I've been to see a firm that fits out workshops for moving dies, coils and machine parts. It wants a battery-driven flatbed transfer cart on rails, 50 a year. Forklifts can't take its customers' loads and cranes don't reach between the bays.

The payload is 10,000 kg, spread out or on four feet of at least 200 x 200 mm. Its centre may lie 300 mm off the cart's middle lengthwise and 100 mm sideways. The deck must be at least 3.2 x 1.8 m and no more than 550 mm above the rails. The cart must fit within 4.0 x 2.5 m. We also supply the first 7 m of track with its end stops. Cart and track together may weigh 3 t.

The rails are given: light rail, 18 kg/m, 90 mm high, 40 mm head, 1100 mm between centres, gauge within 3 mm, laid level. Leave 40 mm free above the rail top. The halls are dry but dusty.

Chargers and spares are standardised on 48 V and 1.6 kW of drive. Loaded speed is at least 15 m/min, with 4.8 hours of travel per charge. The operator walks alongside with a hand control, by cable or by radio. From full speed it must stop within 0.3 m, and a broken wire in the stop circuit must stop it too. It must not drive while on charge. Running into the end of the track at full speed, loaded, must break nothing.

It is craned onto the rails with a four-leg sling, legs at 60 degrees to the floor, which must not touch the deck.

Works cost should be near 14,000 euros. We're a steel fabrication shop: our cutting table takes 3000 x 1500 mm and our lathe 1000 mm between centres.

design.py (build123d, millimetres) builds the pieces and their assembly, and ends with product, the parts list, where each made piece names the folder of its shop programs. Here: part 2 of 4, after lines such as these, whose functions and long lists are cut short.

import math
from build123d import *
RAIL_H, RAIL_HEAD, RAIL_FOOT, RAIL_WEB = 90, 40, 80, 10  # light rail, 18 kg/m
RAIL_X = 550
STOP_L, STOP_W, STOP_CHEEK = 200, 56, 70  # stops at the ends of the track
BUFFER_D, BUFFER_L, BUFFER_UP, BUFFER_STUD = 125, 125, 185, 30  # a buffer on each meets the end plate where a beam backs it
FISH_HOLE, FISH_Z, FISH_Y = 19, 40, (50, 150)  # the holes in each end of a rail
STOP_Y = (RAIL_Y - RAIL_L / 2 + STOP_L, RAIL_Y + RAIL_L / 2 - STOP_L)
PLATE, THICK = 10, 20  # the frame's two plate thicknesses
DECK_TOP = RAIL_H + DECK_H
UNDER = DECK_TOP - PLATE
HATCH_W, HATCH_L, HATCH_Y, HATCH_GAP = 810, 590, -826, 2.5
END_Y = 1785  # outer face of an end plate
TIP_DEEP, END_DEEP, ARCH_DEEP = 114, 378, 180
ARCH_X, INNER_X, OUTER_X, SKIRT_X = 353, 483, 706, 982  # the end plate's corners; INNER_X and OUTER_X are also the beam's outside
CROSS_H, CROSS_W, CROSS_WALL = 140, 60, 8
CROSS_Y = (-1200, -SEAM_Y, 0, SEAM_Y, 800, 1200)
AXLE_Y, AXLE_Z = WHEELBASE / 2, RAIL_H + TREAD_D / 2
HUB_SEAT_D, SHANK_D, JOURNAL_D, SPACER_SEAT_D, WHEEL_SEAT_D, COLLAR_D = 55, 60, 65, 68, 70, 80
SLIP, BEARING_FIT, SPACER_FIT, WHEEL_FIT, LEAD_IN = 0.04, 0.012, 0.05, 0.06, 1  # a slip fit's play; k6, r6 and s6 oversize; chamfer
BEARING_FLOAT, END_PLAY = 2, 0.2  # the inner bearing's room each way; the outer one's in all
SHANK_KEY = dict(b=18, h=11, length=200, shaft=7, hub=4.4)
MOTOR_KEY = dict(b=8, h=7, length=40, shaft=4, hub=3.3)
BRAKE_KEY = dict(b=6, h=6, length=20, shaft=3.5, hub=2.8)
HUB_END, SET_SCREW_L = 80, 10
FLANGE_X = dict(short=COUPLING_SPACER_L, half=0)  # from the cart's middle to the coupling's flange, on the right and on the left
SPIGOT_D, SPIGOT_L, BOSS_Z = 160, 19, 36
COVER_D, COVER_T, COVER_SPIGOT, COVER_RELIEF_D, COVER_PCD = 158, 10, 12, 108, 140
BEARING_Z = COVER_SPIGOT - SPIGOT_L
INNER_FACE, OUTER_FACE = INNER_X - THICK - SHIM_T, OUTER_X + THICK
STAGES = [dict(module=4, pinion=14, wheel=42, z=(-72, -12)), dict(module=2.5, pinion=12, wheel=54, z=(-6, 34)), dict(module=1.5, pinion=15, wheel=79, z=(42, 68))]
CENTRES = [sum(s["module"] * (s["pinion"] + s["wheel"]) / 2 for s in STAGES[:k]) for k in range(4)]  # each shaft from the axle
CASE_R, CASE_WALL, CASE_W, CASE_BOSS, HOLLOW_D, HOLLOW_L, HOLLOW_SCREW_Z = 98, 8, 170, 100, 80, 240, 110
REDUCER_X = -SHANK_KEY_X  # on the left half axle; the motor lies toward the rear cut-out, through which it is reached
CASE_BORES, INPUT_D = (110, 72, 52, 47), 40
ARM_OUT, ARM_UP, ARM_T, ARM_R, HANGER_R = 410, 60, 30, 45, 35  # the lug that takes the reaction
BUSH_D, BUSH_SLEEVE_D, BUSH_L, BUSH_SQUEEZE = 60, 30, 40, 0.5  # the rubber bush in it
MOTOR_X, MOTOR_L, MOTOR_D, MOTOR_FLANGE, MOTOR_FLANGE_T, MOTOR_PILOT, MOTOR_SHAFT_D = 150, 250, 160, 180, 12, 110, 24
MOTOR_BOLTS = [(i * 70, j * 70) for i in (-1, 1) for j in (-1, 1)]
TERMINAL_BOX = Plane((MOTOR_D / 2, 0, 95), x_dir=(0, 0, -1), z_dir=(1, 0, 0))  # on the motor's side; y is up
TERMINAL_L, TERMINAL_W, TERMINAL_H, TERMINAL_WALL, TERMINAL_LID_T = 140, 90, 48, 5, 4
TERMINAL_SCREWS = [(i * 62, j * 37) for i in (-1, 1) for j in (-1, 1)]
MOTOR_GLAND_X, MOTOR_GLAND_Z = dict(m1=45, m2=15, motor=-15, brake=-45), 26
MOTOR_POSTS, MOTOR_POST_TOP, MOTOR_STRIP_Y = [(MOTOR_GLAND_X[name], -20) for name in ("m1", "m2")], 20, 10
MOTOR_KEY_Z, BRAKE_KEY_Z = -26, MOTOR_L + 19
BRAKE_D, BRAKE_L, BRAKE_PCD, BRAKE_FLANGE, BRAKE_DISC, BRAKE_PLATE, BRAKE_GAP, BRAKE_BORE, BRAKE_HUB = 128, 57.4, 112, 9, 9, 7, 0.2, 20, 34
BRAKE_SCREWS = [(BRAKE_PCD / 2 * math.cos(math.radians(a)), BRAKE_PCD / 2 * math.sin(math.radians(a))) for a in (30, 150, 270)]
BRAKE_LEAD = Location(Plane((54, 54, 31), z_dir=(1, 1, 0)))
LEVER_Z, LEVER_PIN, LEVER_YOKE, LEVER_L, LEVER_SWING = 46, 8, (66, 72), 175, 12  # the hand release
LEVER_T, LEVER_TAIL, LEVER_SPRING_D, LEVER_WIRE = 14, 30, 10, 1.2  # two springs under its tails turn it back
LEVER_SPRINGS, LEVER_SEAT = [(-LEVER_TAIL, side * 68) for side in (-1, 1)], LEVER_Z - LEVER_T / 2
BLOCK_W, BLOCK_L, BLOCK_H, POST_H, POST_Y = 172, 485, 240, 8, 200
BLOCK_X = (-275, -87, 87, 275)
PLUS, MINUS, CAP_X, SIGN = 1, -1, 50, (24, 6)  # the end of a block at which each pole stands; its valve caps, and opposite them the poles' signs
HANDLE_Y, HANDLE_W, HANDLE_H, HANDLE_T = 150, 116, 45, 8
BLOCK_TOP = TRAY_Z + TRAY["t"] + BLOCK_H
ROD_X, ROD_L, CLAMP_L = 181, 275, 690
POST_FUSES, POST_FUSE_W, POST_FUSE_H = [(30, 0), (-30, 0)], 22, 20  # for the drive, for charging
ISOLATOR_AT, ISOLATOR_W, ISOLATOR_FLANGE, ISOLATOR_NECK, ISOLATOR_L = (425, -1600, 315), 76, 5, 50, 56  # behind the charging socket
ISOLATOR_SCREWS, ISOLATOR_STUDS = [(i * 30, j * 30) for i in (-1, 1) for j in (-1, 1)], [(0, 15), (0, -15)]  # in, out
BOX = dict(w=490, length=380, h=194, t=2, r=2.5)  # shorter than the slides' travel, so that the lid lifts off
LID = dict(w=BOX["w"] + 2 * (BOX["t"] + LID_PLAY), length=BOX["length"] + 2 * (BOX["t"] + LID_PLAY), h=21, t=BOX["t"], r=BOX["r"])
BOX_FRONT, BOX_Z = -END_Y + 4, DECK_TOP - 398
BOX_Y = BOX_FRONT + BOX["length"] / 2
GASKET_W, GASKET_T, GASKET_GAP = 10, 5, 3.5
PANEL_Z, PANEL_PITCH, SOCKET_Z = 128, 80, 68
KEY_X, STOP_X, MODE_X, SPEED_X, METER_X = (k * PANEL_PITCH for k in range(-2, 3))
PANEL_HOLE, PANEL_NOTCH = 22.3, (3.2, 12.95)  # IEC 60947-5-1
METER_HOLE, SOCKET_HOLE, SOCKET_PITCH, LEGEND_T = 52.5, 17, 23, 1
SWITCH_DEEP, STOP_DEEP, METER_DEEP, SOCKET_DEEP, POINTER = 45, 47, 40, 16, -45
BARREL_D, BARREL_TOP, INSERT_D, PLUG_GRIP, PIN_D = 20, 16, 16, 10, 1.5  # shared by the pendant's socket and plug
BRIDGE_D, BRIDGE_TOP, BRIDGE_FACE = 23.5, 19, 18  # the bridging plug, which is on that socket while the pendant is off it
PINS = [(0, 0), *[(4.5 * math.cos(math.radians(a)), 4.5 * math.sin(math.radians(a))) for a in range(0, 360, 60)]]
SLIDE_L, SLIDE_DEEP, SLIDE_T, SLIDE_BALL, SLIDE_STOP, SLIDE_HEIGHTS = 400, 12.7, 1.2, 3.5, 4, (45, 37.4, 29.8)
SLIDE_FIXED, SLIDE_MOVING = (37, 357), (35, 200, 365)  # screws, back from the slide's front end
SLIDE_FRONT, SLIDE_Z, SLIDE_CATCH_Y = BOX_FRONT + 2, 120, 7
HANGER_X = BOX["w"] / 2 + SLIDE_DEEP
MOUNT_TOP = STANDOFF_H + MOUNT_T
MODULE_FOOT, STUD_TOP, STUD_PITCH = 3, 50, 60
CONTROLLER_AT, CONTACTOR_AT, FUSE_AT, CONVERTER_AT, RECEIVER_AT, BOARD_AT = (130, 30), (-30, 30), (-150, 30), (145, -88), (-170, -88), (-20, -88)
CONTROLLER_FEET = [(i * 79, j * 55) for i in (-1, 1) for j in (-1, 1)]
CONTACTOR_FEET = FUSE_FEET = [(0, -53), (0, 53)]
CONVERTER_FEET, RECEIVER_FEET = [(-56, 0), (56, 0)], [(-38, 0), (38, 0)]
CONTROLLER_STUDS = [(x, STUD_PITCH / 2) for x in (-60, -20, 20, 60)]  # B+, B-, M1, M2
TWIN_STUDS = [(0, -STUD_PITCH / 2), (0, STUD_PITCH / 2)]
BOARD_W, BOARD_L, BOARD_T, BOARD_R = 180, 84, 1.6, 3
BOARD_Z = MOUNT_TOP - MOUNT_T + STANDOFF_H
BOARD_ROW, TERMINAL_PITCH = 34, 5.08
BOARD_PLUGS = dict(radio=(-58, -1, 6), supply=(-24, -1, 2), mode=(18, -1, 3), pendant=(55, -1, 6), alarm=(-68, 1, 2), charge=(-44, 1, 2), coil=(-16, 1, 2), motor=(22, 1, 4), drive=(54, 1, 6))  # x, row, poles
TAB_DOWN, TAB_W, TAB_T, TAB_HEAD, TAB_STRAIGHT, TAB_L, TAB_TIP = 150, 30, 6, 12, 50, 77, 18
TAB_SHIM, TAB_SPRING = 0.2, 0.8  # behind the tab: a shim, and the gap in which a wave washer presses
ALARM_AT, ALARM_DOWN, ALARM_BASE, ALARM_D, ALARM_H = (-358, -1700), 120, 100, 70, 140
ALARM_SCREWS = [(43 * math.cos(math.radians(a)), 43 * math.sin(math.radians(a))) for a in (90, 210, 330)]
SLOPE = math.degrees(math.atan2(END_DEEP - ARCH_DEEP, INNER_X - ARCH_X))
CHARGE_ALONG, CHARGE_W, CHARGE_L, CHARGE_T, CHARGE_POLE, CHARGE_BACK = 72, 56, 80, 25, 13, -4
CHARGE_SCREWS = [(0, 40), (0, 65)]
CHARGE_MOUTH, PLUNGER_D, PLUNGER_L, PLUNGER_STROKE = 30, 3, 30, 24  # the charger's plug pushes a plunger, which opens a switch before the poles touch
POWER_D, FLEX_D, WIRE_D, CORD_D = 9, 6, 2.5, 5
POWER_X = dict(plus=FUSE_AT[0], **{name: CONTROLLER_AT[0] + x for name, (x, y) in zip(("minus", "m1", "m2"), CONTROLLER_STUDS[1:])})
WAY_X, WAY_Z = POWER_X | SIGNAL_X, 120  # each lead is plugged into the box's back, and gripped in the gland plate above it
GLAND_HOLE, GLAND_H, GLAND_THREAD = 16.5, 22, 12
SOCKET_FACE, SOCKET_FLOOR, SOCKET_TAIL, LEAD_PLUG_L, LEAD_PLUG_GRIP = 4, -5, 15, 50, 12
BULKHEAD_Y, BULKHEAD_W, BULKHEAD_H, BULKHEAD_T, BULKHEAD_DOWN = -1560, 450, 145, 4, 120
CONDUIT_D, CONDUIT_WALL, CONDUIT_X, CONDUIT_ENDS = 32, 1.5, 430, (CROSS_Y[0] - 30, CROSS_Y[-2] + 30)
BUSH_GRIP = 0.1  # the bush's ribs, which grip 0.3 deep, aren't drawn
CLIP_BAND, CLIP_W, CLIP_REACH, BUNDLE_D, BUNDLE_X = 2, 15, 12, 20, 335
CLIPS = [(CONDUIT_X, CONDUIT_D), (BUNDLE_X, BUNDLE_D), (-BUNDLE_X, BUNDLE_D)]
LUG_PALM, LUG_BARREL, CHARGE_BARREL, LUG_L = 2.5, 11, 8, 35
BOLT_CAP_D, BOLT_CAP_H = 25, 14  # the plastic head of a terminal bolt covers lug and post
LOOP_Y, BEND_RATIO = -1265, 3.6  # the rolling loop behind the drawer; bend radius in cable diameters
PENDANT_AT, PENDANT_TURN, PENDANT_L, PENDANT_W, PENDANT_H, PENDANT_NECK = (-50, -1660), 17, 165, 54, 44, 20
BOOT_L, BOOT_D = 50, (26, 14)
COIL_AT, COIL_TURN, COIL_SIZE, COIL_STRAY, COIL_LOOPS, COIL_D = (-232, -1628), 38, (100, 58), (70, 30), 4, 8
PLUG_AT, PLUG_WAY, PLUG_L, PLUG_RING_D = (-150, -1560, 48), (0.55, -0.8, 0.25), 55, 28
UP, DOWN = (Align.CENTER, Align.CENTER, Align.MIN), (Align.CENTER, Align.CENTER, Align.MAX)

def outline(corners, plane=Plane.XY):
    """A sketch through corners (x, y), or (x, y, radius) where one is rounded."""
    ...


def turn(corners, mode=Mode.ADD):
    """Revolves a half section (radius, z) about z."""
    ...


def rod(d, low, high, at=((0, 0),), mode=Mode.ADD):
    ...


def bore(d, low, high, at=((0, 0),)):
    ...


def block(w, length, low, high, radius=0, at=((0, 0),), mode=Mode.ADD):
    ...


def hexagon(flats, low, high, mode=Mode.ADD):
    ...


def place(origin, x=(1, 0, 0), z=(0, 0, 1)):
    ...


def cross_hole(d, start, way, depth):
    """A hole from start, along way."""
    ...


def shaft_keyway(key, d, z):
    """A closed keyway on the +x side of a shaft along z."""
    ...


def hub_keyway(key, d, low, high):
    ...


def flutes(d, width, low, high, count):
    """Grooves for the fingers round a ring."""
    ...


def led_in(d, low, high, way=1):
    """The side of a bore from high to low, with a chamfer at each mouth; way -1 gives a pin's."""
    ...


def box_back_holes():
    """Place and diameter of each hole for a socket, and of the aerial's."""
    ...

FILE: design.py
def gear_shaft(k, d):
    """Shaft k of the reducer with its two bearings, and its gears as pitch cylinders."""
    rod(d, 6 - CASE_BOSS, CASE_BOSS - 6)
    for low in (5.1 - CASE_BOSS, CASE_BOSS - 23.1):
        rod(CASE_BORES[k], low, low + 18)
    if k < len(STAGES):
        rod(STAGES[k]["module"] * STAGES[k]["wheel"] - 0.4, *STAGES[k]["z"])
    if k > 0:
        rod(STAGES[k - 1]["module"] * STAGES[k - 1]["pinion"] - 0.4, *STAGES[k - 1]["z"])


def make_reducer_output():
    with BuildPart() as shaft:
        gear_shaft(0, HOLLOW_D)
        rod(HOLLOW_D, -HOLLOW_L / 2, HOLLOW_L / 2)
        turn([(0, HOLLOW_L / 2), *led_in(SHANK_D, -HOLLOW_L / 2, HOLLOW_L / 2), (0, -HOLLOW_L / 2)], Mode.SUBTRACT)
        hub_keyway(SHANK_KEY, SHANK_D, -HOLLOW_L / 2, HOLLOW_L / 2)
        for z in (-HOLLOW_SCREW_Z, HOLLOW_SCREW_Z):
            cross_hole(10, (0, 0, z), (0, 1, 0), HOLLOW_D)  # M10
    return shaft.part


def make_reducer_third_shaft():
    with BuildPart() as shaft:
        gear_shaft(1, 40)
    return shaft.part


def make_reducer_second_shaft():
    with BuildPart() as shaft:
        gear_shaft(2, 28)
    return shaft.part


def make_reducer_input():
    with BuildPart() as shaft:
        gear_shaft(3, 20)
        rod(INPUT_D, CASE_BOSS - 6, MOTOR_X - 5)
        bore(MOTOR_SHAFT_D, MOTOR_X - 52, MOTOR_X)
        hub_keyway(MOTOR_KEY, MOTOR_SHAFT_D, MOTOR_X - 52, MOTOR_X)
    return shaft.part


def stud_hole(start, way=(0, 0, -1)):
    cross_hole(8, start, way, 17)  # M8 for a cable lug


def terminal_box():
    """With two power posts, and a strip for the thermal switch and the brake."""
    with BuildPart() as box:
        block(TERMINAL_L, TERMINAL_W, -16, TERMINAL_H, 8)
        block(TERMINAL_L - 2 * TERMINAL_WALL, TERMINAL_W - 2 * TERMINAL_WALL, 4, TERMINAL_H, 3, mode=Mode.SUBTRACT)
        rod(12, 4, TERMINAL_H, TERMINAL_SCREWS)
        bore(4, TERMINAL_H - 12, TERMINAL_H, TERMINAL_SCREWS)  # M4
        rod(18, 4, MOTOR_POST_TOP, MOTOR_POSTS)
        for x, y in MOTOR_POSTS:
            stud_hole((x, y, MOTOR_POST_TOP))
        block(46, 14, 4, MOTOR_GLAND_Z + 6, 1, at=[(-30, MOTOR_STRIP_Y - 7)])
        for x in MOTOR_GLAND_X.values():
            cross_hole(16, (x, TERMINAL_W / 2, MOTOR_GLAND_Z), (0, -1, 0), TERMINAL_WALL)  # M16 x 1.5
    return box.part


def make_motor_stator():
    """Frame, end shields, four poles and the terminal box."""
    box = TERMINAL_BOX * terminal_box()
    with BuildPart() as stator:
        block(MOTOR_FLANGE, MOTOR_FLANGE, 0, MOTOR_FLANGE_T, 15)
        rod(MOTOR_PILOT - SLIP, -4, 0)
        rod(MOTOR_D, MOTOR_FLANGE_T, MOTOR_L)
        chamfer(stator.edges().group_by(Axis.Z)[-1], 5)
        rod(MOTOR_D + 4, 175, 225)  # band over the brushes
        add(box)
        bore(MOTOR_D - 20, 25, MOTOR_L - 22)
        with Locations((0, 0, 100)), PolarLocations(59, 4, 45):
            Box(24, 44, 110)
        bore(52.1, 3, MOTOR_L - 3)
        bore(31, -4, MOTOR_L)
        bore(11, 0, MOTOR_FLANGE_T, MOTOR_BOLTS)
        bore(6, MOTOR_L - 16, MOTOR_L, BRAKE_SCREWS)  # M6
    return stator.part


def make_terminal_lid():
    with BuildPart() as lid:
        block(TERMINAL_L, TERMINAL_W, 0, TERMINAL_LID_T, 8)
        bore(4.5, 0, TERMINAL_LID_T, TERMINAL_SCREWS)
    return lid.part


def make_motor_rotor():
    with BuildPart() as rotor:
        rod(MOTOR_SHAFT_D, -50, 0)
        rod(30, 0, MOTOR_L)
        rod(BRAKE_BORE, MOTOR_L, MOTOR_L + 35)
        for low in (3.1, MOTOR_L - 19.1):
            rod(52, low, low + 16)  # bearings
        rod(92, 40, 160)  # armature
        rod(60, 178, 218)  # commutator
        shaft_keyway(MOTOR_KEY, MOTOR_SHAFT_D, MOTOR_KEY_Z)
        shaft_keyway(BRAKE_KEY, BRAKE_BORE, BRAKE_KEY_Z)
    return rotor.part


def make_brake_body():
    """Flange, sleeves and coil, with the stub of its lead, and the pins, spring seats and rest of the hand release."""
    coil = BRAKE_FLANGE + BRAKE_DISC + BRAKE_PLATE + BRAKE_GAP
    with BuildPart() as body:
        rod(BRAKE_D, coil, BRAKE_L)
        chamfer(body.edges().group_by(Axis.Z)[-1], 1)
        rod(BRAKE_D, 0, BRAKE_FLANGE)
        rod(10, BRAKE_FLANGE, coil, BRAKE_SCREWS)
        with Locations(BRAKE_LEAD):
            Cylinder(5, 15, align=DOWN)
        with Locations(Location((0, 0, LEVER_Z), (90, 0, 0))):
            Cylinder(LEVER_PIN / 2, 2 * LEVER_YOKE[1])
        block(LEVER_T, 2 * LEVER_SPRINGS[1][1] + LEVER_T, 0, BRAKE_FLANGE, 5, at=[(-LEVER_TAIL, 0)])
        rod(LEVER_SPRING_D - 3, BRAKE_FLANGE, BRAKE_FLANGE + 4, LEVER_SPRINGS)
        block(12, 12, coil, LEVER_SEAT, 2, at=[(LEVER_YOKE[0], 0)])
        bore(BRAKE_HUB + 1, 0, BRAKE_L)
        bore(6.4, 0, BRAKE_L, BRAKE_SCREWS)
    return body.part


def make_brake_lever():
    """A yoke on the brake's pins. It draws the plate off the disc only while a hand holds it over: it has no latch."""
    inner, outer = LEVER_YOKE
    yoke = [(-LEVER_TAIL, outer), (outer, outer, 50), (outer, -outer, 50), (-LEVER_TAIL, -outer), (-LEVER_TAIL, -inner), (inner, -inner, 44), (inner, inner, 44), (-LEVER_TAIL, inner)]
    with BuildPart() as lever:
        extrude(outline(yoke), amount=LEVER_T / 2, both=True)
        rod(LEVER_SPRING_D + 2, -LEVER_T / 2, LEVER_T / 2, LEVER_SPRINGS)
        rod(LEVER_SPRING_D - 3, -LEVER_T / 2 - 4, -LEVER_T / 2, LEVER_SPRINGS)
        with Locations(Plane((inner, 0, 0), z_dir=(1, 0, 0))):
            Cylinder(5, LEVER_L - inner, align=UP)
        with Locations((LEVER_L, 0, 0)):
            Sphere(12.5)
        cross_hole(LEVER_PIN + 0.1, (0, -outer, 0), (0, 1, 0), 2 * outer)
    return lever.part


def make_lever_spring():
    """As fitted; it is 40 long when free, and its 9 active coils press with 34 N."""
    with BuildPart() as spring:
        rod(LEVER_SPRING_D, 0, LEVER_SEAT - BRAKE_FLANGE)
        bore(LEVER_SPRING_D - 2 * LEVER_WIRE, 0, LEVER_SEAT - BRAKE_FLANGE)
    return spring.part


def make_brake_plate():
    low = BRAKE_FLANGE + BRAKE_DISC
    with BuildPart() as plate:
        rod(BRAKE_D - 1, low, low + BRAKE_PLATE)
        bore(BRAKE_HUB + 1, low, low + BRAKE_PLATE)
        bore(10.4, low, low + BRAKE_PLATE, BRAKE_SCREWS)
    return plate.part


def make_brake_disc():
    with BuildPart() as disc:
        rod(BRAKE_PCD - 12, BRAKE_FLANGE, BRAKE_FLANGE + BRAKE_DISC)
        rod(BRAKE_HUB, BRAKE_FLANGE, BRAKE_FLANGE + 20)
        bore(BRAKE_BORE, 0, BRAKE_L)
        hub_keyway(BRAKE_KEY, BRAKE_BORE, 0, BRAKE_L)
    return disc.part


# ======== Bought: supply and controls

def make_battery():
    posts = [(0, pole * POST_Y) for pole in (MINUS, PLUS)]
    with BuildPart() as battery:
        block(BLOCK_W - 4, BLOCK_L - 4, 0, BLOCK_H - 25, 6)
        block(BLOCK_W, BLOCK_L, BLOCK_H - 25, BLOCK_H, 8)
        rod(20, BLOCK_H, BLOCK_H + POST_H, posts)
        bore(24, BLOCK_H - 2, BLOCK_H, [(CAP_X, 76 * (k - 2.5)) for k in range(6)])  # valve caps
        for pole, bar in ((MINUS, SIGN), (PLUS, SIGN), (PLUS, SIGN[::-1])):
            block(*bar, BLOCK_H - 1, BLOCK_H, at=[(-CAP_X, pole * POST_Y)], mode=Mode.SUBTRACT)
        for x, y in posts:
            stud_hole((x, y, BLOCK_H + POST_H))
        a, top = HANDLE_W / 2, BLOCK_H + HANDLE_H
        handle = [(-a, BLOCK_H), (-a, top, 16), (a, top, 16), (a, BLOCK_H), (a - HANDLE_T, BLOCK_H), (a - HANDLE_T, top - HANDLE_T, 8), (HANDLE_T - a, top - HANDLE_T, 8), (HANDLE_T - a, BLOCK_H)]
        for y in (-HANDLE_Y, HANDLE_Y):
            extrude(outline(handle, Plane.XZ.offset(y)), amount=10, both=True)
    return battery.part


def make_isolator_body():
    """Its flange lies on the bracket's back at z = 0, and its neck looks through."""
    with BuildPart() as body:
        block(ISOLATOR_W, ISOLATOR_W, 0, ISOLATOR_FLANGE, 8)
        turn([(0, -14), (ISOLATOR_NECK / 2, -14, 1), (ISOLATOR_NECK / 2, 0), (30, 0), (30, ISOLATOR_L - POST_H, 4), (0, ISOLATOR_L - POST_H)])
        rod(18, ISOLATOR_L - POST_H, ISOLATOR_L, ISOLATOR_STUDS)
        for x, y in ISOLATOR_STUDS:
            stud_hole((x, y, ISOLATOR_L))
        bore(40, -14, -6)
        bore(5.5, 0, ISOLATOR_FLANGE, ISOLATOR_SCREWS)
    return body.part


def make_isolator_knob():
    with BuildPart() as knob:
        rod(39.8, -16, -6)
        block(12, 46, -38, -16, 4)
        cross_hole(7, (-6, 12, -28), (1, 0, 0), 12)  # for a padlock
    return knob.part


def make_post_fuse():
    """A bar on the battery's plus post, with a cube fuse on each end."""
    with BuildPart() as holder:
        block(2 * POST_FUSES[0][0] + POST_FUSE_W, POST_FUSE_W, 0, LUG_PALM, 3)
        block(POST_FUSE_W, POST_FUSE_W, LUG_PALM, POST_FUSE_H, 3, POST_FUSES)
        bore(8.4, 0, LUG_PALM)
        for x, y in POST_FUSES:
            stud_hole((x, y, POST_FUSE_H))
    return holder.part


def make_cable_lug(barrel=LUG_BARREL):
    with BuildPart() as lug:
        with BuildSketch():
            with Locations((4, 0)):
                RectangleRounded(24, 16, 5)
            Circle(4.2, mode=Mode.SUBTRACT)
        extrude(amount=LUG_PALM)
        with Locations(Plane((LUG_L, 0, barrel / 2 + 0.2), z_dir=(-1, 0, 0))):
            Cylinder(barrel / 2, 21, align=UP)
    return lug.part


def module_base(w, length, feet, studs=()):
    """The foot of a unit on the mounting plate, and its power terminals."""
    block(w, length, 0, MODULE_FOOT, 3)
    bore(4.5, 0, MODULE_FOOT, feet)
    for x, y in studs:
        rod(18, MODULE_FOOT, STUD_TOP, [(x, y)])
        stud_hole((x, y, STUD_TOP))


CONTROLLER_PLUGS = dict(drive=(-50, -40, STUD_TOP), speed_a=(-22, -40, STUD_TOP), speed_b=(-12, -40, STUD_TOP), key=(12, -40, STUD_TOP), minus=(30, -40, STUD_TOP))
CONTACTOR_TABS = [(22, y, 40) for y in (-8, 8)]
FUSE_TAP = (-12, -10, 42)
CONVERTER_POSTS = dict(out_plus=(-36, 18, 42), out_minus=(-24, 18, 42), in_plus=(12, 18, 42), in_minus=(30, 18, 42))
RECEIVER_PLUG, RECEIVER_COAX = (15, 10, 42), (-20, 28, 46)


def make_motor_controller():
    with BuildPart() as controller:
        block(144, 130, MODULE_FOOT, STUD_TOP - 8, 6)
        block(6, 36, STUD_TOP - 14, STUD_TOP - 8, at=[(12 * k, -6) for k in range(-5, 6)], mode=Mode.SUBTRACT)  # cooling ribs
        block(110, 16, STUD_TOP - 8, STUD_TOP, 2, at=[(-10, -40)])  # signal plug
        module_base(170, 130, CONTROLLER_FEET, CONTROLLER_STUDS)
    return controller.part


def make_contactor():
    with BuildPart() as contactor:
        block(36, 88, MODULE_FOOT, STUD_TOP - 8, 5)
        rod(34, STUD_TOP - 8, STUD_TOP + 8)  # cap over the moving contact
        block(12, 28, MODULE_FOOT, CONTACTOR_TABS[0][2], 1, at=[(CONTACTOR_TABS[0][0], 0)])
        module_base(44, 118, CONTACTOR_FEET, TWIN_STUDS)
    return contactor.part


def make_fuse_block():
    with BuildPart() as fuse:
        block(36, 88, MODULE_FOOT, FUSE_TAP[2], 4)
        block(16, 34, FUSE_TAP[2], STUD_TOP + 2, 2, at=[(2, 0)])  # the fuse
        module_base(40, 118, FUSE_FEET, TWIN_STUDS)
    return fuse.part


def make_converter():
    with BuildPart() as converter:
        block(98, 60, MODULE_FOOT, 34, 2)
        block(4, 36, 26, 34, at=[(10 * k, -12) for k in range(-4, 5)], mode=Mode.SUBTRACT)
        block(84, 12, 34, CONVERTER_POSTS["in_plus"][2], 1, at=[(0, 18)])
        module_base(124, 60, CONVERTER_FEET)
    return converter.part


def make_radio_receiver():
    with BuildPart() as receiver:
        block(62, 80, MODULE_FOOT, 36, 6)
        block(14, 24, 36, RECEIVER_PLUG[2], 1, at=[RECEIVER_PLUG[:2]])
        rod(8, 36, RECEIVER_COAX[2], [RECEIVER_COAX[:2]])
        module_base(88, 40, RECEIVER_FEET)
    return receiver.part


def make_aerial():
    with BuildPart() as aerial:
        turn([(0, 0), (23, 0), (23, 15, 6), (0, 15)])
        shank(16, GLAND_THREAD)
    return aerial.part


def make_legend_plate():
    with BuildPart() as plate:
        block(30, 44, 0, LEGEND_T, 3, at=[(0, 7)])
        block(30, 13, LEGEND_T, 3, 2, at=[(0, 22.5)])
        block(24, 8, 2.4, 3, at=[(0, 22.5)], mode=Mode.SUBTRACT)
        bore(PANEL_HOLE, 0, LEGEND_T)
        block(*PANEL_NOTCH, 0, LEGEND_T, at=[(0, PANEL_NOTCH[1] / 2)], mode=Mode.SUBTRACT)
    return plate.part


def make_switch_head(face):
    with BuildPart() as head:
        turn([(0, 2), (face / 2 + 0.15, 2), (face / 2 + 0.15, 9), (13.5, 9), (15, 7.5), (15, 0), (11, 0), (11, -16), (8, -16), (8, -2), (0, -2)])
        block(3, 2.4, -2.6, 0, at=[(0, 11.5)])  # sits in the hole's notch
    return head.part


def make_panel_nut(d, outside):
    with BuildPart() as nut:
        rod(outside, 0, 5)
        flutes(outside, 2.4, 0, 5, 12)
        bore(d, 0, 5)
    return nut.part


def make_contact_blocks(count, deep):
    """Pushed onto the barrel; each block has two screw terminals at its back."""
    with BuildPart() as contacts:
        block(30, 34, -20, -12, 2)
        bore(22, -16, -12)
        block(9.8, 40, -deep, -20, at=[(10 * (2 * k + 1 - count), 0) for k in range(count)])
        with GridLocations(20, 30, count, 2):
            bore(6.6, -deep, 1 - deep)
    return contacts.part


def make_selector_handle():
    with BuildPart() as handle:
        rod(23, 2, 9.5)
        with BuildSketch(Plane.XY.offset(9.5)):
            RectangleRounded(8, 27, 3.5, rotation=POINTER)
        extrude(amount=15.5, taper=3)
        fillet(handle.edges().group_by(Axis.Z)[-1], 0.8)
    return handle.part


KEY_RING_Z = 35


def make_key_barrel():
    with BuildPart() as lock:
        rod(19, 2, 10.5)
        chamfer(lock.edges().group_by(Axis.Z)[-1], 0.6)
        block(2, 8, 10.5, 22)
        with BuildSketch(Plane.YZ):
            with Locations((0, KEY_RING_Z - 5)):
                RectangleRounded(20, 20, 7)
            with Locations((0, KEY_RING_Z)):
                Circle(2.5, mode=Mode.SUBTRACT)
        extrude(amount=1, both=True)
    return lock.part


def make_spare_key():
    """On its ring, which hangs in the other key's eye."""
    with BuildPart() as key:
        with Locations((0, -10, 0)):
            Torus(8.5, 0.8)
        with BuildSketch(Plane.YZ):
            with Locations((-25, 0)):
                RectangleRounded(20, 18, 7)
            Polygon((-34, -4), (-34, 4), (-42, 4), (-44, 2), (-47, 4), (-50, 2), (-53, 3), (-58, -1), (-56, -4), align=None)
        extrude(amount=1, both=True)
    return key.part


def make_stop_body():
    with BuildPart() as body:
        turn([(0, 5), (9.2, 5), (9.2, 11), (14.75, 11, 1.2), (14.75, 0), (11, 0), (11, -16), (0, -16)])
    return body.part


def make_stop_head():
    with BuildPart() as head:
        turn([(0, 10.2), (9, 10.2), (9, 18), (19, 18, 1.5), (19, 32, 9), (0, 32)])
        with BuildSketch(Plane.XY.offset(32)):  # arrows that show the way to turn
            for a in (0, 120, 240):
                SlotArc(CenterArc((0, 0), 8, a, 80), 1.6)
        extrude(amount=-0.7, mode=Mode.SUBTRACT)
    return head.part


def make_battery_meter():
    with BuildPart() as meter:
        turn([(0, 3.5), (23, 3.5), (24, 5), (28, 5, 2), (28, 0), (26, 0), (26, 6 - METER_DEEP), (0, 6 - METER_DEEP)])
        block(30, 5, 3, 3.5, at=[(0, 4)], mode=Mode.SUBTRACT)  # bar of lamps
        block(20, 7, 3, 3.5, at=[(0, -9)], mode=Mode.SUBTRACT)  # hour counter
        block(30, 10, -METER_DEEP, 6 - METER_DEEP, 1)
    return meter.part


def make_pendant_socket():
    """The plug's ring screws onto its barrel, and the plug's insert goes over its pins."""
    floor = BARREL_TOP - PLUG_GRIP
    with BuildPart() as socket:
        block(30, 30, 0, 2, 3)
        turn([(0, 2), (BARREL_D / 2, 2), (BARREL_D / 2, BARREL_TOP - 0.5), (BARREL_D / 2 - 0.5, BARREL_TOP), (0, BARREL_TOP)])
        rod(SOCKET_HOLE - 0.5, -SOCKET_DEEP, 0)
        bore(INSERT_D + 0.2, floor, BARREL_TOP)
        rod(PIN_D, floor, BARREL_TOP - 3, PINS)
        block(1.6, 2, floor, BARREL_TOP, at=[(0, INSERT_D / 2)])  # key
        with GridLocations(SOCKET_PITCH, SOCKET_PITCH, 2, 2):
            bore(3.2, 0, 2)
    return socket.part


def make_bridging_ring():
    """Screwed onto the pendant's socket; its lip holds the insert down."""
    floor, lip, r = BARREL_TOP - PLUG_GRIP, (BARREL_TOP + BRIDGE_TOP) / 2, BARREL_D / 2
    with BuildPart() as ring:
        turn([(r + 0.5, floor), (BRIDGE_D / 2, floor), (BRIDGE_D / 2, BRIDGE_TOP, 0.8), (BRIDGE_FACE / 2, BRIDGE_TOP), (BRIDGE_FACE / 2, lip), (r, lip), (r, floor + 0.5)])
        flutes(BRIDGE_D, 1.2, floor + 2, BARREL_TOP, 24)
    return ring.part


def make_bridging_insert():
    """It links the two poles of the pendant's stop, so that the cart can be driven by radio."""
    floor, lip = BARREL_TOP - PLUG_GRIP + 1, (BARREL_TOP + BRIDGE_TOP) / 2
    core, collar, face = INSERT_D / 2, BARREL_D / 2 - 0.1, BRIDGE_FACE / 2 - 0.1
    with BuildPart() as insert:
        turn([(0, floor), (core - 0.5, floor), (core, floor + 0.5), (core, BARREL_TOP), (collar, BARREL_TOP), (collar, lip), (face, lip), (face, BRIDGE_TOP), (0, BRIDGE_TOP)])
        bore(PIN_D + 0.1, floor, BARREL_TOP - 2, PINS)
        block(2, 2.4, floor, BARREL_TOP, at=[(0, core)], mode=Mode.SUBTRACT)  # keyway
    return insert.part


def make_lead_socket(size):
    """On the box's back; its contacts lie in a core with a keyway."""
    with BuildPart() as socket:
        rod(size["body"], 0, SOCKET_FACE)
        shank(size["panel"], SOCKET_TAIL)
        bore(size["mate"], SOCKET_FLOOR, SOCKET_FACE)
        rod(size["core"], SOCKET_FLOOR, SOCKET_FACE - 0.5)
        bore(size["pin"] + 0.1, SOCKET_FLOOR, SOCKET_FACE, size["pins"])
        block(1, 1.2, SOCKET_FLOOR, SOCKET_FACE, at=[(0, size["core"] / 2)], mode=Mode.SUBTRACT)
    return socket.part


def make_lead_plug(size):
    """Drawn as it sits in its socket; the cable's cores go into screw terminals."""
    tip, ring = SOCKET_FLOOR + 0.5, SOCKET_FACE + 6
    with BuildPart() as plug:
        rod(size["mate"], tip, SOCKET_FACE)
        rod(size["body"], SOCKET_FACE, ring)
        flutes(size["body"], 2, SOCKET_FACE, ring, 12)
        turn([(0, ring), (size["body"] / 2 - 1, ring), (size["body"] / 2 - 1, LEAD_PLUG_L - LEAD_PLUG_GRIP), (size["body"] / 2 - 2, LEAD_PLUG_L, 2), (0, LEAD_PLUG_L)])
        bore(size["core"] + 0.3, tip, SOCKET_FACE)
        rod(size["pin"], tip + 1.5, SOCKET_FACE, size["pins"])
        block(0.7, 0.8, tip, SOCKET_FACE, at=[(0, size["core"] / 2)])  # key
        bore(size["cable"], LEAD_PLUG_L - LEAD_PLUG_GRIP, LEAD_PLUG_L)
    return plug.part


def slide_rail(height, web, lip, turned, back, front):
    """One channel of a ball-bearing slide; its edges turn in over the balls."""
    low = min(web, lip)
    with BuildSketch(Plane.YZ.offset(back)) as section:
        with Locations((0, low)):
            Rectangle(height, abs(lip - web), align=(Align.CENTER, Align.MIN))
        with Locations((0, low + math.copysign(SLIDE_T, lip - web))):
            Rectangle(height - 2 * SLIDE_T - 2 * turned, abs(lip - web), align=(Align.CENTER, Align.MIN), mode=Mode.SUBTRACT)
        with Locations((0, (web + lip) / 2)):
            Rectangle(height - 2 * SLIDE_T, abs(lip - web) - 2 * SLIDE_T, mode=Mode.SUBTRACT)
    extrude(section.sketch, amount=front - back)


def slide_balls(row, middle, length, mode=Mode.ADD):
    """A pair of rows of balls, drawn as bars, or their tracks."""
    y = (SLIDE_HEIGHTS[row] + SLIDE_HEIGHTS[row + 1] - 2 * SLIDE_T) / 4
    with Locations(*[Location((-middle * SLIDE_L, side * y, 7.6), (0, 90, 0)) for side in (-1, 1)]):
        Cylinder(SLIDE_BALL / 2 + 0.05 * (mode == Mode.SUBTRACT), length * SLIDE_L, mode=mode)


def make_slide_fixed_rail():
    with BuildPart() as rail:
        slide_rail(SLIDE_HEIGHTS[0], 0, SLIDE_DEEP - 1.8, 1.5, -SLIDE_L, 0)
        slide_balls(0, 0.5, 1.01, Mode.SUBTRACT)
        block(SLIDE_T, 15, 0, SLIDE_DEEP - 3, at=[(SLIDE_T / 2 - SLIDE_L, 0)])  # the stop at the back
        block(SLIDE_STOP, 4, 0, 3.2, at=[(-SLIDE_STOP / 2, side * 9) for side in (-1, 1)])  # and at the front
        bore(4.5, 0, SLIDE_T, [(-x, 0) for x in SLIDE_FIXED])
    return rail.part


def make_slide_middle_rail():
    with BuildPart() as rail:
        slide_rail(SLIDE_HEIGHTS[1], 3.4, SLIDE_DEEP - 1.4, 1.5, SLIDE_T - SLIDE_L, -1)
        bore(10, 3, 5, [(-x, 0) for x in SLIDE_FIXED])  # lets the screws through
        block(SLIDE_STOP, 4, 1.4, 4, at=[(-SLIDE_L / 2 - 1.5 * SLIDE_STOP, side * 9) for side in (-1, 1)])  # meets the fixed rail's stop
        block(SLIDE_STOP, 4, 4, 8, at=[(-1 - SLIDE_STOP / 2, SLIDE_CATCH_Y)])  # stops the catch
        slide_balls(0, 0.74, 0.44)
        slide_balls(1, 0.26, 0.44)
    return rail.part


def make_slide_moving_rail():
    with BuildPart() as rail:
        slide_rail(SLIDE_HEIGHTS[2], SLIDE_DEEP, 5.2, 0, SLIDE_T - SLIDE_L, 0)
        slide_balls(1, 0.5, 1.01, Mode.SUBTRACT)
        bore(4.5, SLIDE_DEEP - SLIDE_T, SLIDE_DEEP, [(-x, 0) for x in SLIDE_MOVING])
    return rail.part


def make_slide_catch():
    """A springy lever in the moving rail: it ends the travel, and a finger bends it aside to take the drawer out."""
    with BuildPart() as catch:
        block(50, 1.5, 5.2, SLIDE_DEEP - SLIDE_T, at=[(-SLIDE_L / 2 - 1 - SLIDE_STOP - 25, SLIDE_CATCH_Y)])
    return catch.part


ALARM_INLET = (ALARM_D / 2 + 8, 0, -30)


def make_alarm_base():
    with BuildPart() as base:
        turn([(0, 0), (ALARM_BASE / 2, 0), (ALARM_BASE / 2, -6, 2), (ALARM_D / 2, -6, 2), (ALARM_D / 2, -55), (0, -55)])
        with Locations(Plane(ALARM_INLET, z_dir=(-1, 0, 0))):
            Cylinder(7, 10, align=UP)
        bore(4.5, -6, 0, ALARM_SCREWS)
    return base.part


def make_alarm_lens():
    with BuildPart() as lens:
        turn([(ALARM_D / 2 - 3, -55), (ALARM_D / 2, -55), (ALARM_D / 2 - 3, -ALARM_H, 18), (0, -ALARM_H), (0, 3 - ALARM_H), (ALARM_D / 2 - 6, 3 - ALARM_H, 15)])
    return lens.part

PLUNGER_TIP = (CHARGE_POLE, CHARGE_BACK + CHARGE_MOUTH - PLUNGER_STROKE, -7)


def make_charging_plunger():
    """Its switch is closed while it stands out."""
    with BuildPart() as plunger:
        rod(PLUNGER_D, 0, PLUNGER_L)
        chamfer(plunger.edges().group_by(Axis.Z)[0], 0.5)
    return plunger.part


def make_charging_socket():
    """Two poles side by side; its mouth is at y = CHARGE_BACK and it hangs under z = 0."""
    with BuildPart() as socket:
        with BuildSketch(Plane.XZ.offset(-CHARGE_BACK)):
            with Locations((0, -CHARGE_T / 2)):
                RectangleRounded(CHARGE_W, CHARGE_T, 4)
        extrude(amount=-CHARGE_L)
        with BuildSketch(Plane.XZ.offset(-CHARGE_BACK)):
            with Locations(*[(side * CHARGE_POLE, -CHARGE_T / 2) for side in (-1, 1)]):
                RectangleRounded(20, 16, 3)
        extrude(amount=-CHARGE_MOUTH, mode=Mode.SUBTRACT)
        block(13, 24, -CHARGE_T / 2 - 1, -CHARGE_T / 2 + 2, at=[(side * CHARGE_POLE, CHARGE_BACK + 20) for side in (-1, 1)])  # contacts
        cross_hole(PLUNGER_D + 0.1, PLUNGER_TIP, (0, 1, 0), PLUNGER_L + PLUNGER_STROKE)
        for z in (0, -CHARGE_T):
            cross_hole(7, (0, CHARGE_BACK, z), (0, 1, 0), 30)  # the waist between the poles
        bore(5.5, -CHARGE_T, 0, CHARGE_SCREWS)
    return socket.part


def make_gland():
    with BuildPart() as gland:
        turn([(5, -GLAND_THREAD), (7.3, -GLAND_THREAD), (8, 0.7 - GLAND_THREAD), (8, 0), (9.5, 0), (9.5, GLAND_H, 4), (5, GLAND_H)])
        hexagon(20, 0, 5)
        hexagon(20, 7, 15)
        bore(10, 0, GLAND_H)
    return gland.part


def make_clip(d):
    """Hangs under z = 0, round a bundle along y; its screw is at -x."""
    r, reach = d / 2 + CLIP_BAND, d / 2 + CLIP_REACH
    with BuildPart() as clip:
        with BuildSketch(Plane.XZ):
            with Locations((0, -r)):
                Circle(r)
            Rectangle(reach + 8, CLIP_BAND, align=(Align.MAX, Align.MAX))
            with Locations((0, -r)):
                Circle(d / 2, mode=Mode.SUBTRACT)
        extrude(amount=CLIP_W / 2, both=True)
        bore(6.4, -CLIP_BAND, 0, [(-reach, 0)])
    return clip.part


def make_conduit_bush():
    """Pushed over the conduit's end at z = 0, so that no cable meets its edge."""
    r = (CONDUIT_D - BUSH_GRIP) / 2
    with BuildPart() as bush:
        turn([(r, -10), (r + 2, -10), (r + 2, 4, 1.8), (r - 2, 4, 1.8), (r - 2, 0), (r, 0)])
    return bush.part


def make_pendant_case():
    half, seam, top = PENDANT_L / 2, PENDANT_H / 2 - 2, PENDANT_H + 2
    head, clamp = PENDANT_W / 2 + 1, -half - PENDANT_NECK / 2
    with BuildPart() as case:
        block(PENDANT_L - 24, PENDANT_W - 4, 0, PENDANT_H, 8, at=[(12, 0)])
        fillet(case.edges().group_by(Axis.Z)[-1] + case.edges().group_by(Axis.Z)[0], 5)
        block(PENDANT_L - 9, PENDANT_W, seam - 2, seam + 2, 9, at=[(6, 0)])  # where its halves meet
        shoulder = [(head, 0, 4), (head, top - 12, 4), (head - 10, top, 4)]
        extrude(outline([*shoulder, *[(-y, *rest) for y, *rest in reversed(shoulder)]], Plane.YZ.offset(-half - 2)), amount=38, dir=(1, 0, 0))
        block(16, 26, top - 0.5, top, 1, at=[(9 - half, 0)], mode=Mode.SUBTRACT)  # for the rating plate
        rod(12, 0, seam + 8, [(x, side * (PENDANT_W / 2 - 1)) for x in (28 - half, 12, half - 8) for side in (-1, 1)])  # screw bosses
        block(PENDANT_NECK + 4, 36, 6, PENDANT_H - 4, 3, at=[(clamp + 2, 0)])  # cable clamp
        bore(5, PENDANT_H - 7, PENDANT_H - 4, [(clamp, side * 12) for side in (-1, 1)])  # its sunk screws
        block(PENDANT_NECK, 2 * head + 8, 6, 10, 6, at=[(clamp, 0)])  # ears for a hanging wire
        bore(8, 6, 10, [(clamp, side * (head - 4)) for side in (-1, 1)])
        block(120, 32, PENDANT_H - 4, PENDANT_H, 5, at=[(17, 0)], mode=Mode.SUBTRACT)
    return case.part


def make_pendant_boot():
    with BuildPart() as boot:
        turn([(COIL_D / 2, 0), (BOOT_D[0] / 2, 0), (BOOT_D[1] / 2, BOOT_L, 2), (COIL_D / 2, BOOT_L)])
    return boot.part


def make_pendant_button(height=8):
    with BuildPart() as button:
        rod(21, 0, height)
        fillet(button.edges().group_by(Axis.Z)[-1], 2.5)
    return button.part


def make_pendant_plug():
    """Its cable enters at z = 0; the socket's barrel goes between its ring and its insert."""
    ring, floor, r = PLUG_L - 16, PLUG_L - PLUG_GRIP, PLUG_RING_D / 2
    with BuildPart() as plug:
        turn([(0, 0), (7, 0), (9, 14), (11, 14), (11, ring), (r, ring, 1), (r, PLUG_L, 1), (BARREL_D / 2 + 0.5, PLUG_L), (BARREL_D / 2, PLUG_L - 0.5), (BARREL_D / 2, floor), (0, floor)])
        flutes(PLUG_RING_D, 2.4, ring, PLUG_L - 3, 16)
        bore(COIL_D, 0, floor)
    return plug.part


def make_plug_insert():
    with BuildPart() as insert:
        rod(INSERT_D, PLUG_L - PLUG_GRIP, PLUG_L - 1)
        chamfer(insert.edges().group_by(Axis.Z)[-1], 0.5)
        bore(PIN_D + 0.1, PLUG_L - 8, PLUG_L, PINS)
        block(2, 2.4, PLUG_L - PLUG_GRIP, PLUG_L, at=[(0, INSERT_D / 2)], mode=Mode.SUBTRACT)  # keyway
    return insert.part


# ======== Bought: fasteners

def shank(d, length):
    turn([(0, -length), (0.42 * d, -length), (d / 2, 0.08 * d - length), (d / 2, 0), (0, 0)])


def make_hex_bolt(d, length, flats, head, flange=0):
    with BuildPart() as bolt:
        hexagon(flats, 0, head)
        turn([(0, 0), (0.6 * flats, 0), (0.6 * flats, head - 0.07 * flats), (0.48 * flats, head), (0, head)], Mode.INTERSECT)
        if flange:
            turn([(0, 0), (flange / 2, 0), (flange / 2, 0.15 * d), (flats / 2, 0.34 * d), (0, 0.34 * d)])
        shank(d, length)
    return bolt.part


def make_terminal_bolt():
    with BuildPart() as bolt:
        turn([(0, 0), (BOLT_CAP_D / 2, 0), (BOLT_CAP_D / 2, 5, 2), (0, 5)])
        hexagon(17, 5, BOLT_CAP_H)
        shank(8, 16)
    return bolt.part


def make_socket_screw(d, length, head_d, head, key, dome=0.4):
    with BuildPart() as screw:
        turn([(0, 0), (head_d / 2, 0), (head_d / 2, head, dome), (0, head)])
        shank(d, length)
        hexagon(key, 0.4 * head, head, Mode.SUBTRACT)
    return screw.part


def make_pan_screw(d, length, head_d, head):
    with BuildPart() as screw:
        turn([(0, 0), (head_d / 2, 0), (head_d / 2, head, head / 2), (0, head)])
        shank(d, length)
        for w, across in ((d, d / 5), (d / 5, d)):
            block(w, across, 0.3 * head, head, mode=Mode.SUBTRACT)
    return screw.part


def make_hatch_screw():
    with BuildPart() as screw:
        turn([(0, -20), (3.2, -20), (4, -19.2), (4, -4.96), (8.96, 0), (0, 0)])
        hexagon(5, -3.5, 0, Mode.SUBTRACT)
    return screw.part


def make_set_screw():
    with BuildPart() as screw:
        shank(10, SET_SCREW_L)
        hexagon(5, -4, 0, Mode.SUBTRACT)
    return screw.part


def make_tab_pivot():
    shoulder = TAB_SHIM + TAB_SPRING + TAB_T
    with BuildPart() as screw:
        turn([(0, -9), (2.4, -9), (3, -8.4), (3, 0), (4, 0), (4, shoulder), (6.5, shoulder), (6.5, shoulder + 4, 2), (0, shoulder + 4)])
        hexagon(4, shoulder + 1, shoulder + 4, Mode.SUBTRACT)
    return screw.part


def make_nut(d, flats, height, collar=0):
    with BuildPart() as nut:
        hexagon(flats, 0, height)
        if collar:
            rod(0.9 * flats, height, height + collar)
        bore(d, 0, height + collar)
    return nut.part


def make_sleeve(d, outside, height, spigot=0):
    """A washer, a standoff or, with a spigot, a self-clinching nut."""
    with BuildPart() as sleeve:
        rod(outside, 0, height)
        if spigot:
            rod(spigot, -0.9, 0)
        bore(d, -1, height)
    return sleeve.part


def make_lid_gasket():
    """Foam tape, stuck into the lid's corners; the box's rim sinks into it."""
    w, length = LID["w"] - 2 * LID["t"], LID["length"] - 2 * LID["t"]
    with BuildPart() as gasket:
        block(w, length, 0, GASKET_T)
        fillet(gasket.edges().group_by(Axis.Z)[0], LID["r"])
        block(w - 2 * GASKET_W, length - 2 * GASKET_W, 0, GASKET_T, mode=Mode.SUBTRACT)
    return gasket.part


def make_clamp_rod():
    with BuildPart() as stud:
        shank(8, ROD_L)
    return stud.part


# ======== Places

X, Y, Z = Vector(1, 0, 0), Vector(0, 1, 0), Vector(0, 0, 1)
SIDES, FLIP, QUARTER = (1, -1), Rot(180, 0, 0), Rot(0, 0, 90)


def across(y, side=1, x=0, z=UNDER, t=PLATE):
    """A plate that stands across the cart, centred on y."""
    return place((x, y + side * t / 2, z), side * X, -side * Y)


def on_axle(y, side, x=0):
    """On an axle's line, x from the middle: z points outward and y up."""
    return place((side * x, y, AXLE_Z), side * Y, side * X)


def key_seat(shaft, key, d, z):
    return shaft * place((d / 2 - key["shaft"], 0, z), Z, X)


def spread(base, points, z=0):
    return [base * Pos(x, y, z) for x, y in points]


STOPS = [place((side * RAIL_X, y, RAIL_H), end * X) for y, end in zip(STOP_Y, (-1, 1)) for side in SIDES]
STOP_BOLTS = [at * place((STOP_W / 2, STOP_L - y, FISH_Z - RAIL_H), Y, X) for at in STOPS for y in FISH_Y]
BUFFERS = [at * place((0, 0, BUFFER_UP), X, -Y) for at in STOPS]
CORNERS = [(y, side) for y in (AXLE_Y, -AXLE_Y) for side in SIDES]  # the driven wheels first
AXLES = [on_axle(*corner) * QUARTER for corner in CORNERS]  # keyways up
DRIVEN, STUBS, AXLE_NAMES = AXLES[:2], AXLES[2:], ["Short axle-1", "Half axle-1", "Stub axle-1", "Stub axle-2"]
FLANGES = [at * Pos(0, 0, x) for at, x in zip(DRIVEN, FLANGE_X.values())]  # where each sleeve of the coupling meets its spacer
HOUSINGS = [at for y, side in CORNERS for at in (on_axle(y, -side, -INNER_FACE), on_axle(y, side, OUTER_FACE))]  # inner, outer
WHEEL_COVERS = [at * Pos(0, 0, -SPIGOT_L - COVER_T) for at in HOUSINGS]
FAR_COVERS = [at * Pos(0, 0, BOSS_Z + COVER_T) * FLIP for at in HOUSINGS]
BEARINGS = [at * Pos(0, 0, BEARING_Z + BEARING_FLOAT * (k % 2 == 0)) for k, at in enumerate(HOUSINGS)]
REDUCER = on_axle(AXLE_Y, 1, REDUCER_X)
SHAFTS = [REDUCER * Pos(c, 0, 0) * QUARTER for c in CENTRES]
MOTOR = REDUCER * Pos(CENTRES[-1], 0, MOTOR_X)
TERMINAL = MOTOR * Location(TERMINAL_BOX)
MOTOR_GLANDS = {name: TERMINAL * place((x, TERMINAL_W / 2, MOTOR_GLAND_Z), X, Y) for name, x in MOTOR_GLAND_X.items()}
BRAKE = MOTOR * Pos(0, 0, MOTOR_L)
LEVER = BRAKE * Pos(0, 0, LEVER_Z)
ARM = REDUCER * Pos(ARM_OUT, ARM_UP, -BUSH_L / 2)  # where the bush's sleeve meets the hanger
ISOLATOR = place(ISOLATOR_AT, X, Y)
HATCH = Pos(0, HATCH_Y, UNDER)
BLOCKS = [Pos(x, HATCH_Y, BLOCK_TOP - BLOCK_H) * Rot(0, 0, 180 * (k % 2)) for k, x in enumerate(BLOCK_X)]  # every second one is turned round, so that each plus stands beside the next minus
CLAMP_RODS = [Pos(x, HATCH_Y, 0) for x in (-ROD_X, ROD_X)]
FRONT = place((0, -END_Y, UNDER), X, -Y)  # the control end's face
TAB = FRONT * Pos(0, -TAB_DOWN, 0)
ALARM = Pos(*ALARM_AT, UNDER - ALARM_DOWN)
CHARGE = Pos(ARCH_X, -END_Y, UNDER - ARCH_DEEP) * Rot(0, SLOPE, 0) * Pos(CHARGE_ALONG, 0, 0)
PLUNGER = CHARGE * place(PLUNGER_TIP, X, Y)
CLIP_Z = UNDER - CROSS_H
CONDUIT = place((CONDUIT_X, 0, CLIP_Z - CLIP_BAND - CONDUIT_D / 2), X, Y)
CLIP_PLACES = [*[(CLIPS[0], y) for y in CROSS_Y[:-1]], *[(clip, CROSS_Y[0]) for clip in CLIPS[1:]], (CLIPS[1], CROSS_Y[-1])]
CLIP_AT = [place((x, y, CLIP_Z), math.copysign(1, x) * X) for (x, d), y in CLIP_PLACES]
BULKHEAD_GLANDS = [place((x, BULKHEAD_Y - BULKHEAD_T / 2, UNDER - BULKHEAD_DOWN), X, -Y) for x in WAY_X.values()]

DRAWER = Pos(0, BOX_Y, BOX_Z)
SLIDES = [place((side * HANGER_X, SLIDE_FRONT, BOX_Z + SLIDE_Z), -Y, -side * X) for side in SIDES]
PANEL = DRAWER * place((0, -BOX["length"] / 2, 0), X, -Y)
KEY_SWITCH, STOP_BUTTON, MODE_SWITCH, SPEED_SWITCH = SWITCHES = [PANEL * Pos(x, PANEL_Z, LEGEND_T) for x in (KEY_X, STOP_X, MODE_X, SPEED_X)]
METER, SOCKET = PANEL * Pos(METER_X, PANEL_Z, 0), PANEL * Pos(METER_X, SOCKET_Z, 0)
BEHIND = Pos(0, 0, -LEGEND_T - BOX["t"]) * FLIP  # from a switch to its nut
CONTROLLER, CONTACTOR, FUSE, CONVERTER, RECEIVER = (DRAWER * Pos(*at, MOUNT_TOP) for at in (CONTROLLER_AT, CONTACTOR_AT, FUSE_AT, CONVERTER_AT, RECEIVER_AT))
BOARD = DRAWER * Pos(*BOARD_AT, BOARD_Z)
*BACK_SOCKETS, AERIAL = [DRAWER * place((x, BOX["length"] / 2, WAY_Z), X, Y) for x, d in box_back_holes()]
POWER_SOCKETS, SIGNAL_SOCKETS = BACK_SOCKETS[:len(POWER_X)], BACK_SOCKETS[len(POWER_X):]
SOCKET_SCREWS = [SOCKET * at for at in GridLocations(SOCKET_PITCH, SOCKET_PITCH, 2, 2)]
PENDANT = Pos(*PENDANT_AT, DECK_TOP) * Rot(0, 0, PENDANT_TURN)
BOOT = PENDANT * place((-PENDANT_L / 2 - PENDANT_NECK, 0, PENDANT_H / 2), Y, -X)
PLUG = Location(Plane(Vector(PLUG_AT) + DECK_TOP * Z - Vector(PLUG_WAY).normalized() * PLUG_L, z_dir=PLUG_WAY))


def post(block_no, pole, way, lugs_under=0):
    """A cable lug on a battery's post, pointing way degrees from +x."""
    return Pos((BLOCKS[block_no] * Pos(0, pole * POST_Y, BLOCK_H + POST_H + lugs_under * LUG_PALM)).position) * Rot(0, 0, way)


def stud(unit, at, way):
    return unit * Pos(*at, STUD_TOP) * Rot(0, 0, way)


LINKS = [(post(k, PLUS, 0), post(k + 1, MINUS, 180)) for k in range(len(BLOCKS) - 1)]
LUGS = dict(fuse_in=stud(FUSE, TWIN_STUDS[1], 90), fuse_out=stud(FUSE, TWIN_STUDS[0], 0), contactor_in=stud(CONTACTOR, TWIN_STUDS[0], 180), contactor_out=stud(CONTACTOR, TWIN_STUDS[1], 0),
            b_plus=stud(CONTROLLER, CONTROLLER_STUDS[0], 180), minus=stud(CONTROLLER, CONTROLLER_STUDS[1], 90), m1=stud(CONTROLLER, CONTROLLER_STUDS[2], 90), m2=stud(CONTROLLER, CONTROLLER_STUDS[3], 90))
MOTOR_LUGS = [at * QUARTER for at in spread(TERMINAL, MOTOR_POSTS, MOTOR_POST_TOP)]
ISOLATOR_LUGS = [at * Rot(0, 0, 180) for at in spread(ISOLATOR, ISOLATOR_STUDS, ISOLATOR_L)]
POST_FUSE = post(-1, PLUS, 0)
DRIVE_FUSE, CHARGE_FUSE = spread(POST_FUSE, POST_FUSES, POST_FUSE_H)
FEED_LUGS, CHARGE_LUGS = [DRIVE_FUSE * Rot(0, 0, -90), post(0, MINUS, -90)], [CHARGE_FUSE * Rot(0, 0, -90), post(0, MINUS, -30, 1)]
POWER_LUGS = [*LUGS.values(), *MOTOR_LUGS, *ISOLATOR_LUGS, *[lug for link in LINKS for lug in link], *FEED_LUGS]
TERMINALS = [*POWER_LUGS[:-1], POST_FUSE, *CHARGE_LUGS]  # the minus feed shares its bolt with the charging lug on top of it


# ======== Cables

def on(at, *points):
    return [(at * Pos(*point)).position for point in points]


def cable(d, colour, *runs, radius=0):
    """Straight runs joined by round bends; each run is a body and the corners that move with it."""
    corners = [(body, Vector(corner)) for body, *points in runs for corner in points]
    ways = [(b - a).normalized() for (_, a), (_, b) in zip(corners, corners[1:])]
    through = [[*corners[0], ways[0]]]
    for (body, corner), before, after in zip(corners[1:], ways, ways[1:]):
        reach = max(radius, BEND_RATIO * d) * math.tan(math.radians(before.get_angle(after)) / 2)
        through += [[body, corner - before * reach, before], [body, corner + after * reach, after]] if reach > 0.1 else [[body, corner, after]]
    return {"d": d, "finish": "black rubber" if colour == "black" else f"{colour} plastic", "through": [*through, [*corners[-1], ways[-1]]]}


def wire(colour, start, end, *between, d=WIRE_D):
    """Inside the control box, from one terminal to another."""
    return cable(d, colour, ("drawer", *start, *between, *reversed(end)))


def from_lug(lug, out=0, barrel=LUG_BARREL):
    return on(lug, *[(LUG_L + x, 0, barrel / 2 + 0.2) for x in ((0, out) if out else (0,))])


def from_top(unit, point, rise):
    return on(unit, point, Vector(point) + rise * Z)


def from_panel(device, x, y, deep, back=20):
    return on(device, (x, y, -deep), (x, y, -deep - back))


def from_board(plug, pole=0, out=22):
    """pole counts from the middle of the terminal block."""
    x, row, _ = BOARD_PLUGS[plug]
    return on(BOARD, *[(x + pole * TERMINAL_PITCH, row * (BOARD_ROW + reach), BOARD_T + 4) for reach in (0, out)])


def over_board(plug):
    """Up from a terminal at the board's back, to the height of the sockets."""
    way = from_board(plug, out=26)
    return [*way, (way[-1].X, way[-1].Y, BOX_Z + WAY_Z)]


def out_of_drawer(d, colour, name, inside, outside):
    """Two cables: one to a socket in the box's back, and one from its plug round the rolling loop, through the gland plate and on along the frame."""
    x, low, high, back = WAY_X[name], BOX_Z + WAY_Z, UNDER - BULKHEAD_DOWN, BOX_FRONT + BOX["length"]
    held = cable(d, colour, ("drawer", *[(x, back + LEAD_PLUG_L - y, low) for y in (LEAD_PLUG_GRIP, 0)]))
    laid = cable(d, colour, ("cart", (x, BULKHEAD_Y + GLAND_THREAD, high), *outside))
    return [cable(d, colour, ("drawer", *inside, (x, back - 34, low), (x, back - SOCKET_TAIL, low))),
            {**held, "through": [*held["through"], ["left slide", (x, LOOP_Y, (low + high) / 2), Z], *laid["through"]]}]


def u_turn(name, ahead, *corners):
    """So far in front of the gland plate, over through corners (x, z)."""
    return [(x, BULKHEAD_Y - ahead, z) for x, z in ((WAY_X[name], UNDER - BULKHEAD_DOWN), *corners)]


def through_clip(side, dx, dz, y=CROSS_Y[0], reach=(-50, 45)):
    return [(side * BUNDLE_X + dx, y + dy, CLIP_Z - CLIP_BAND - BUNDLE_D / 2 + dz) for dy in reach]


def to_motor(name, ahead, dx, dz, end):
    """Through the conduit and the last clip, and down through a gland of the terminal box."""
    x, z, gland = CONDUIT_X + dx, CONDUIT.position.Z + dz, MOTOR_GLANDS[name].position
    clip = through_clip(1, dx, dz + 4.5, CROSS_Y[-1], (-45 + dx, 45 + dx))
    return [*u_turn(name, ahead, (x, z)), (x, CONDUIT_ENDS[1] + 28 + dx, z), *clip, (end.X, end.Y, clip[-1][2]), end]


def on_strip(name):
    return on(TERMINAL, (MOTOR_GLAND_X[name], MOTOR_STRIP_Y, MOTOR_GLAND_Z))[0]


def from_charge(x, behind):
    return on(CHARGE, *[(x, CHARGE_BACK + CHARGE_L + y, -CHARGE_T / 2) for y in (0, behind)])


def charging_lead(colour, start, dz, pole):
    """From the battery through the right clip and past the isolator to the socket."""
    clip, socket = through_clip(1, -4.8, dz), from_charge(pole * CHARGE_POLE, 36)
    return cable(FLEX_D, colour, ("cart", *start, *reversed(clip), (clip[0][0], ISOLATOR_AT[1] - 30, socket[0].Z + 35), *reversed(socket)))


def coil_point(degrees):
    loop, a = -degrees / 360, math.radians(degrees)
    stray, wander = math.cos(math.pi * min(abs(loop - 1), 0.5)) ** 2, COIL_D * math.sin(2.4 * loop)
    long, short = (size + wander + stray * more for size, more in zip(COIL_SIZE, COIL_STRAY))
    return on(Pos(*COIL_AT, DECK_TOP + COIL_D) * Rot(0, 0, COIL_TURN), (long * math.cos(a), short * math.sin(a), 0.7 * COIL_D * loop))[0]


def pendant_cable():
    """From the pendant's neck round its coil on the deck into the plug."""
    neck = on(BOOT, (0, 0, 0), (0, 0, BOOT_L))
    coil = [["cart", coil_point(a), (coil_point(a - 1) - coil_point(a + 1)).normalized()] for a in range(210, 90 - 360 * COIL_LOOPS, -30)]
    along, way = X.rotate(Axis.Z, COIL_TURN), Vector(PLUG_WAY).normalized()
    end = [["cart", PLUG.position - 36 * (way + along), along], *[["plug", PLUG.position + reach * way, way] for reach in (0, PLUG_L - PLUG_GRIP)]]
    return {"d": COIL_D, "finish": "black rubber", "through": [*[["cart", point, (neck[1] - neck[0]).normalized()] for point in neck], *coil, *end]}
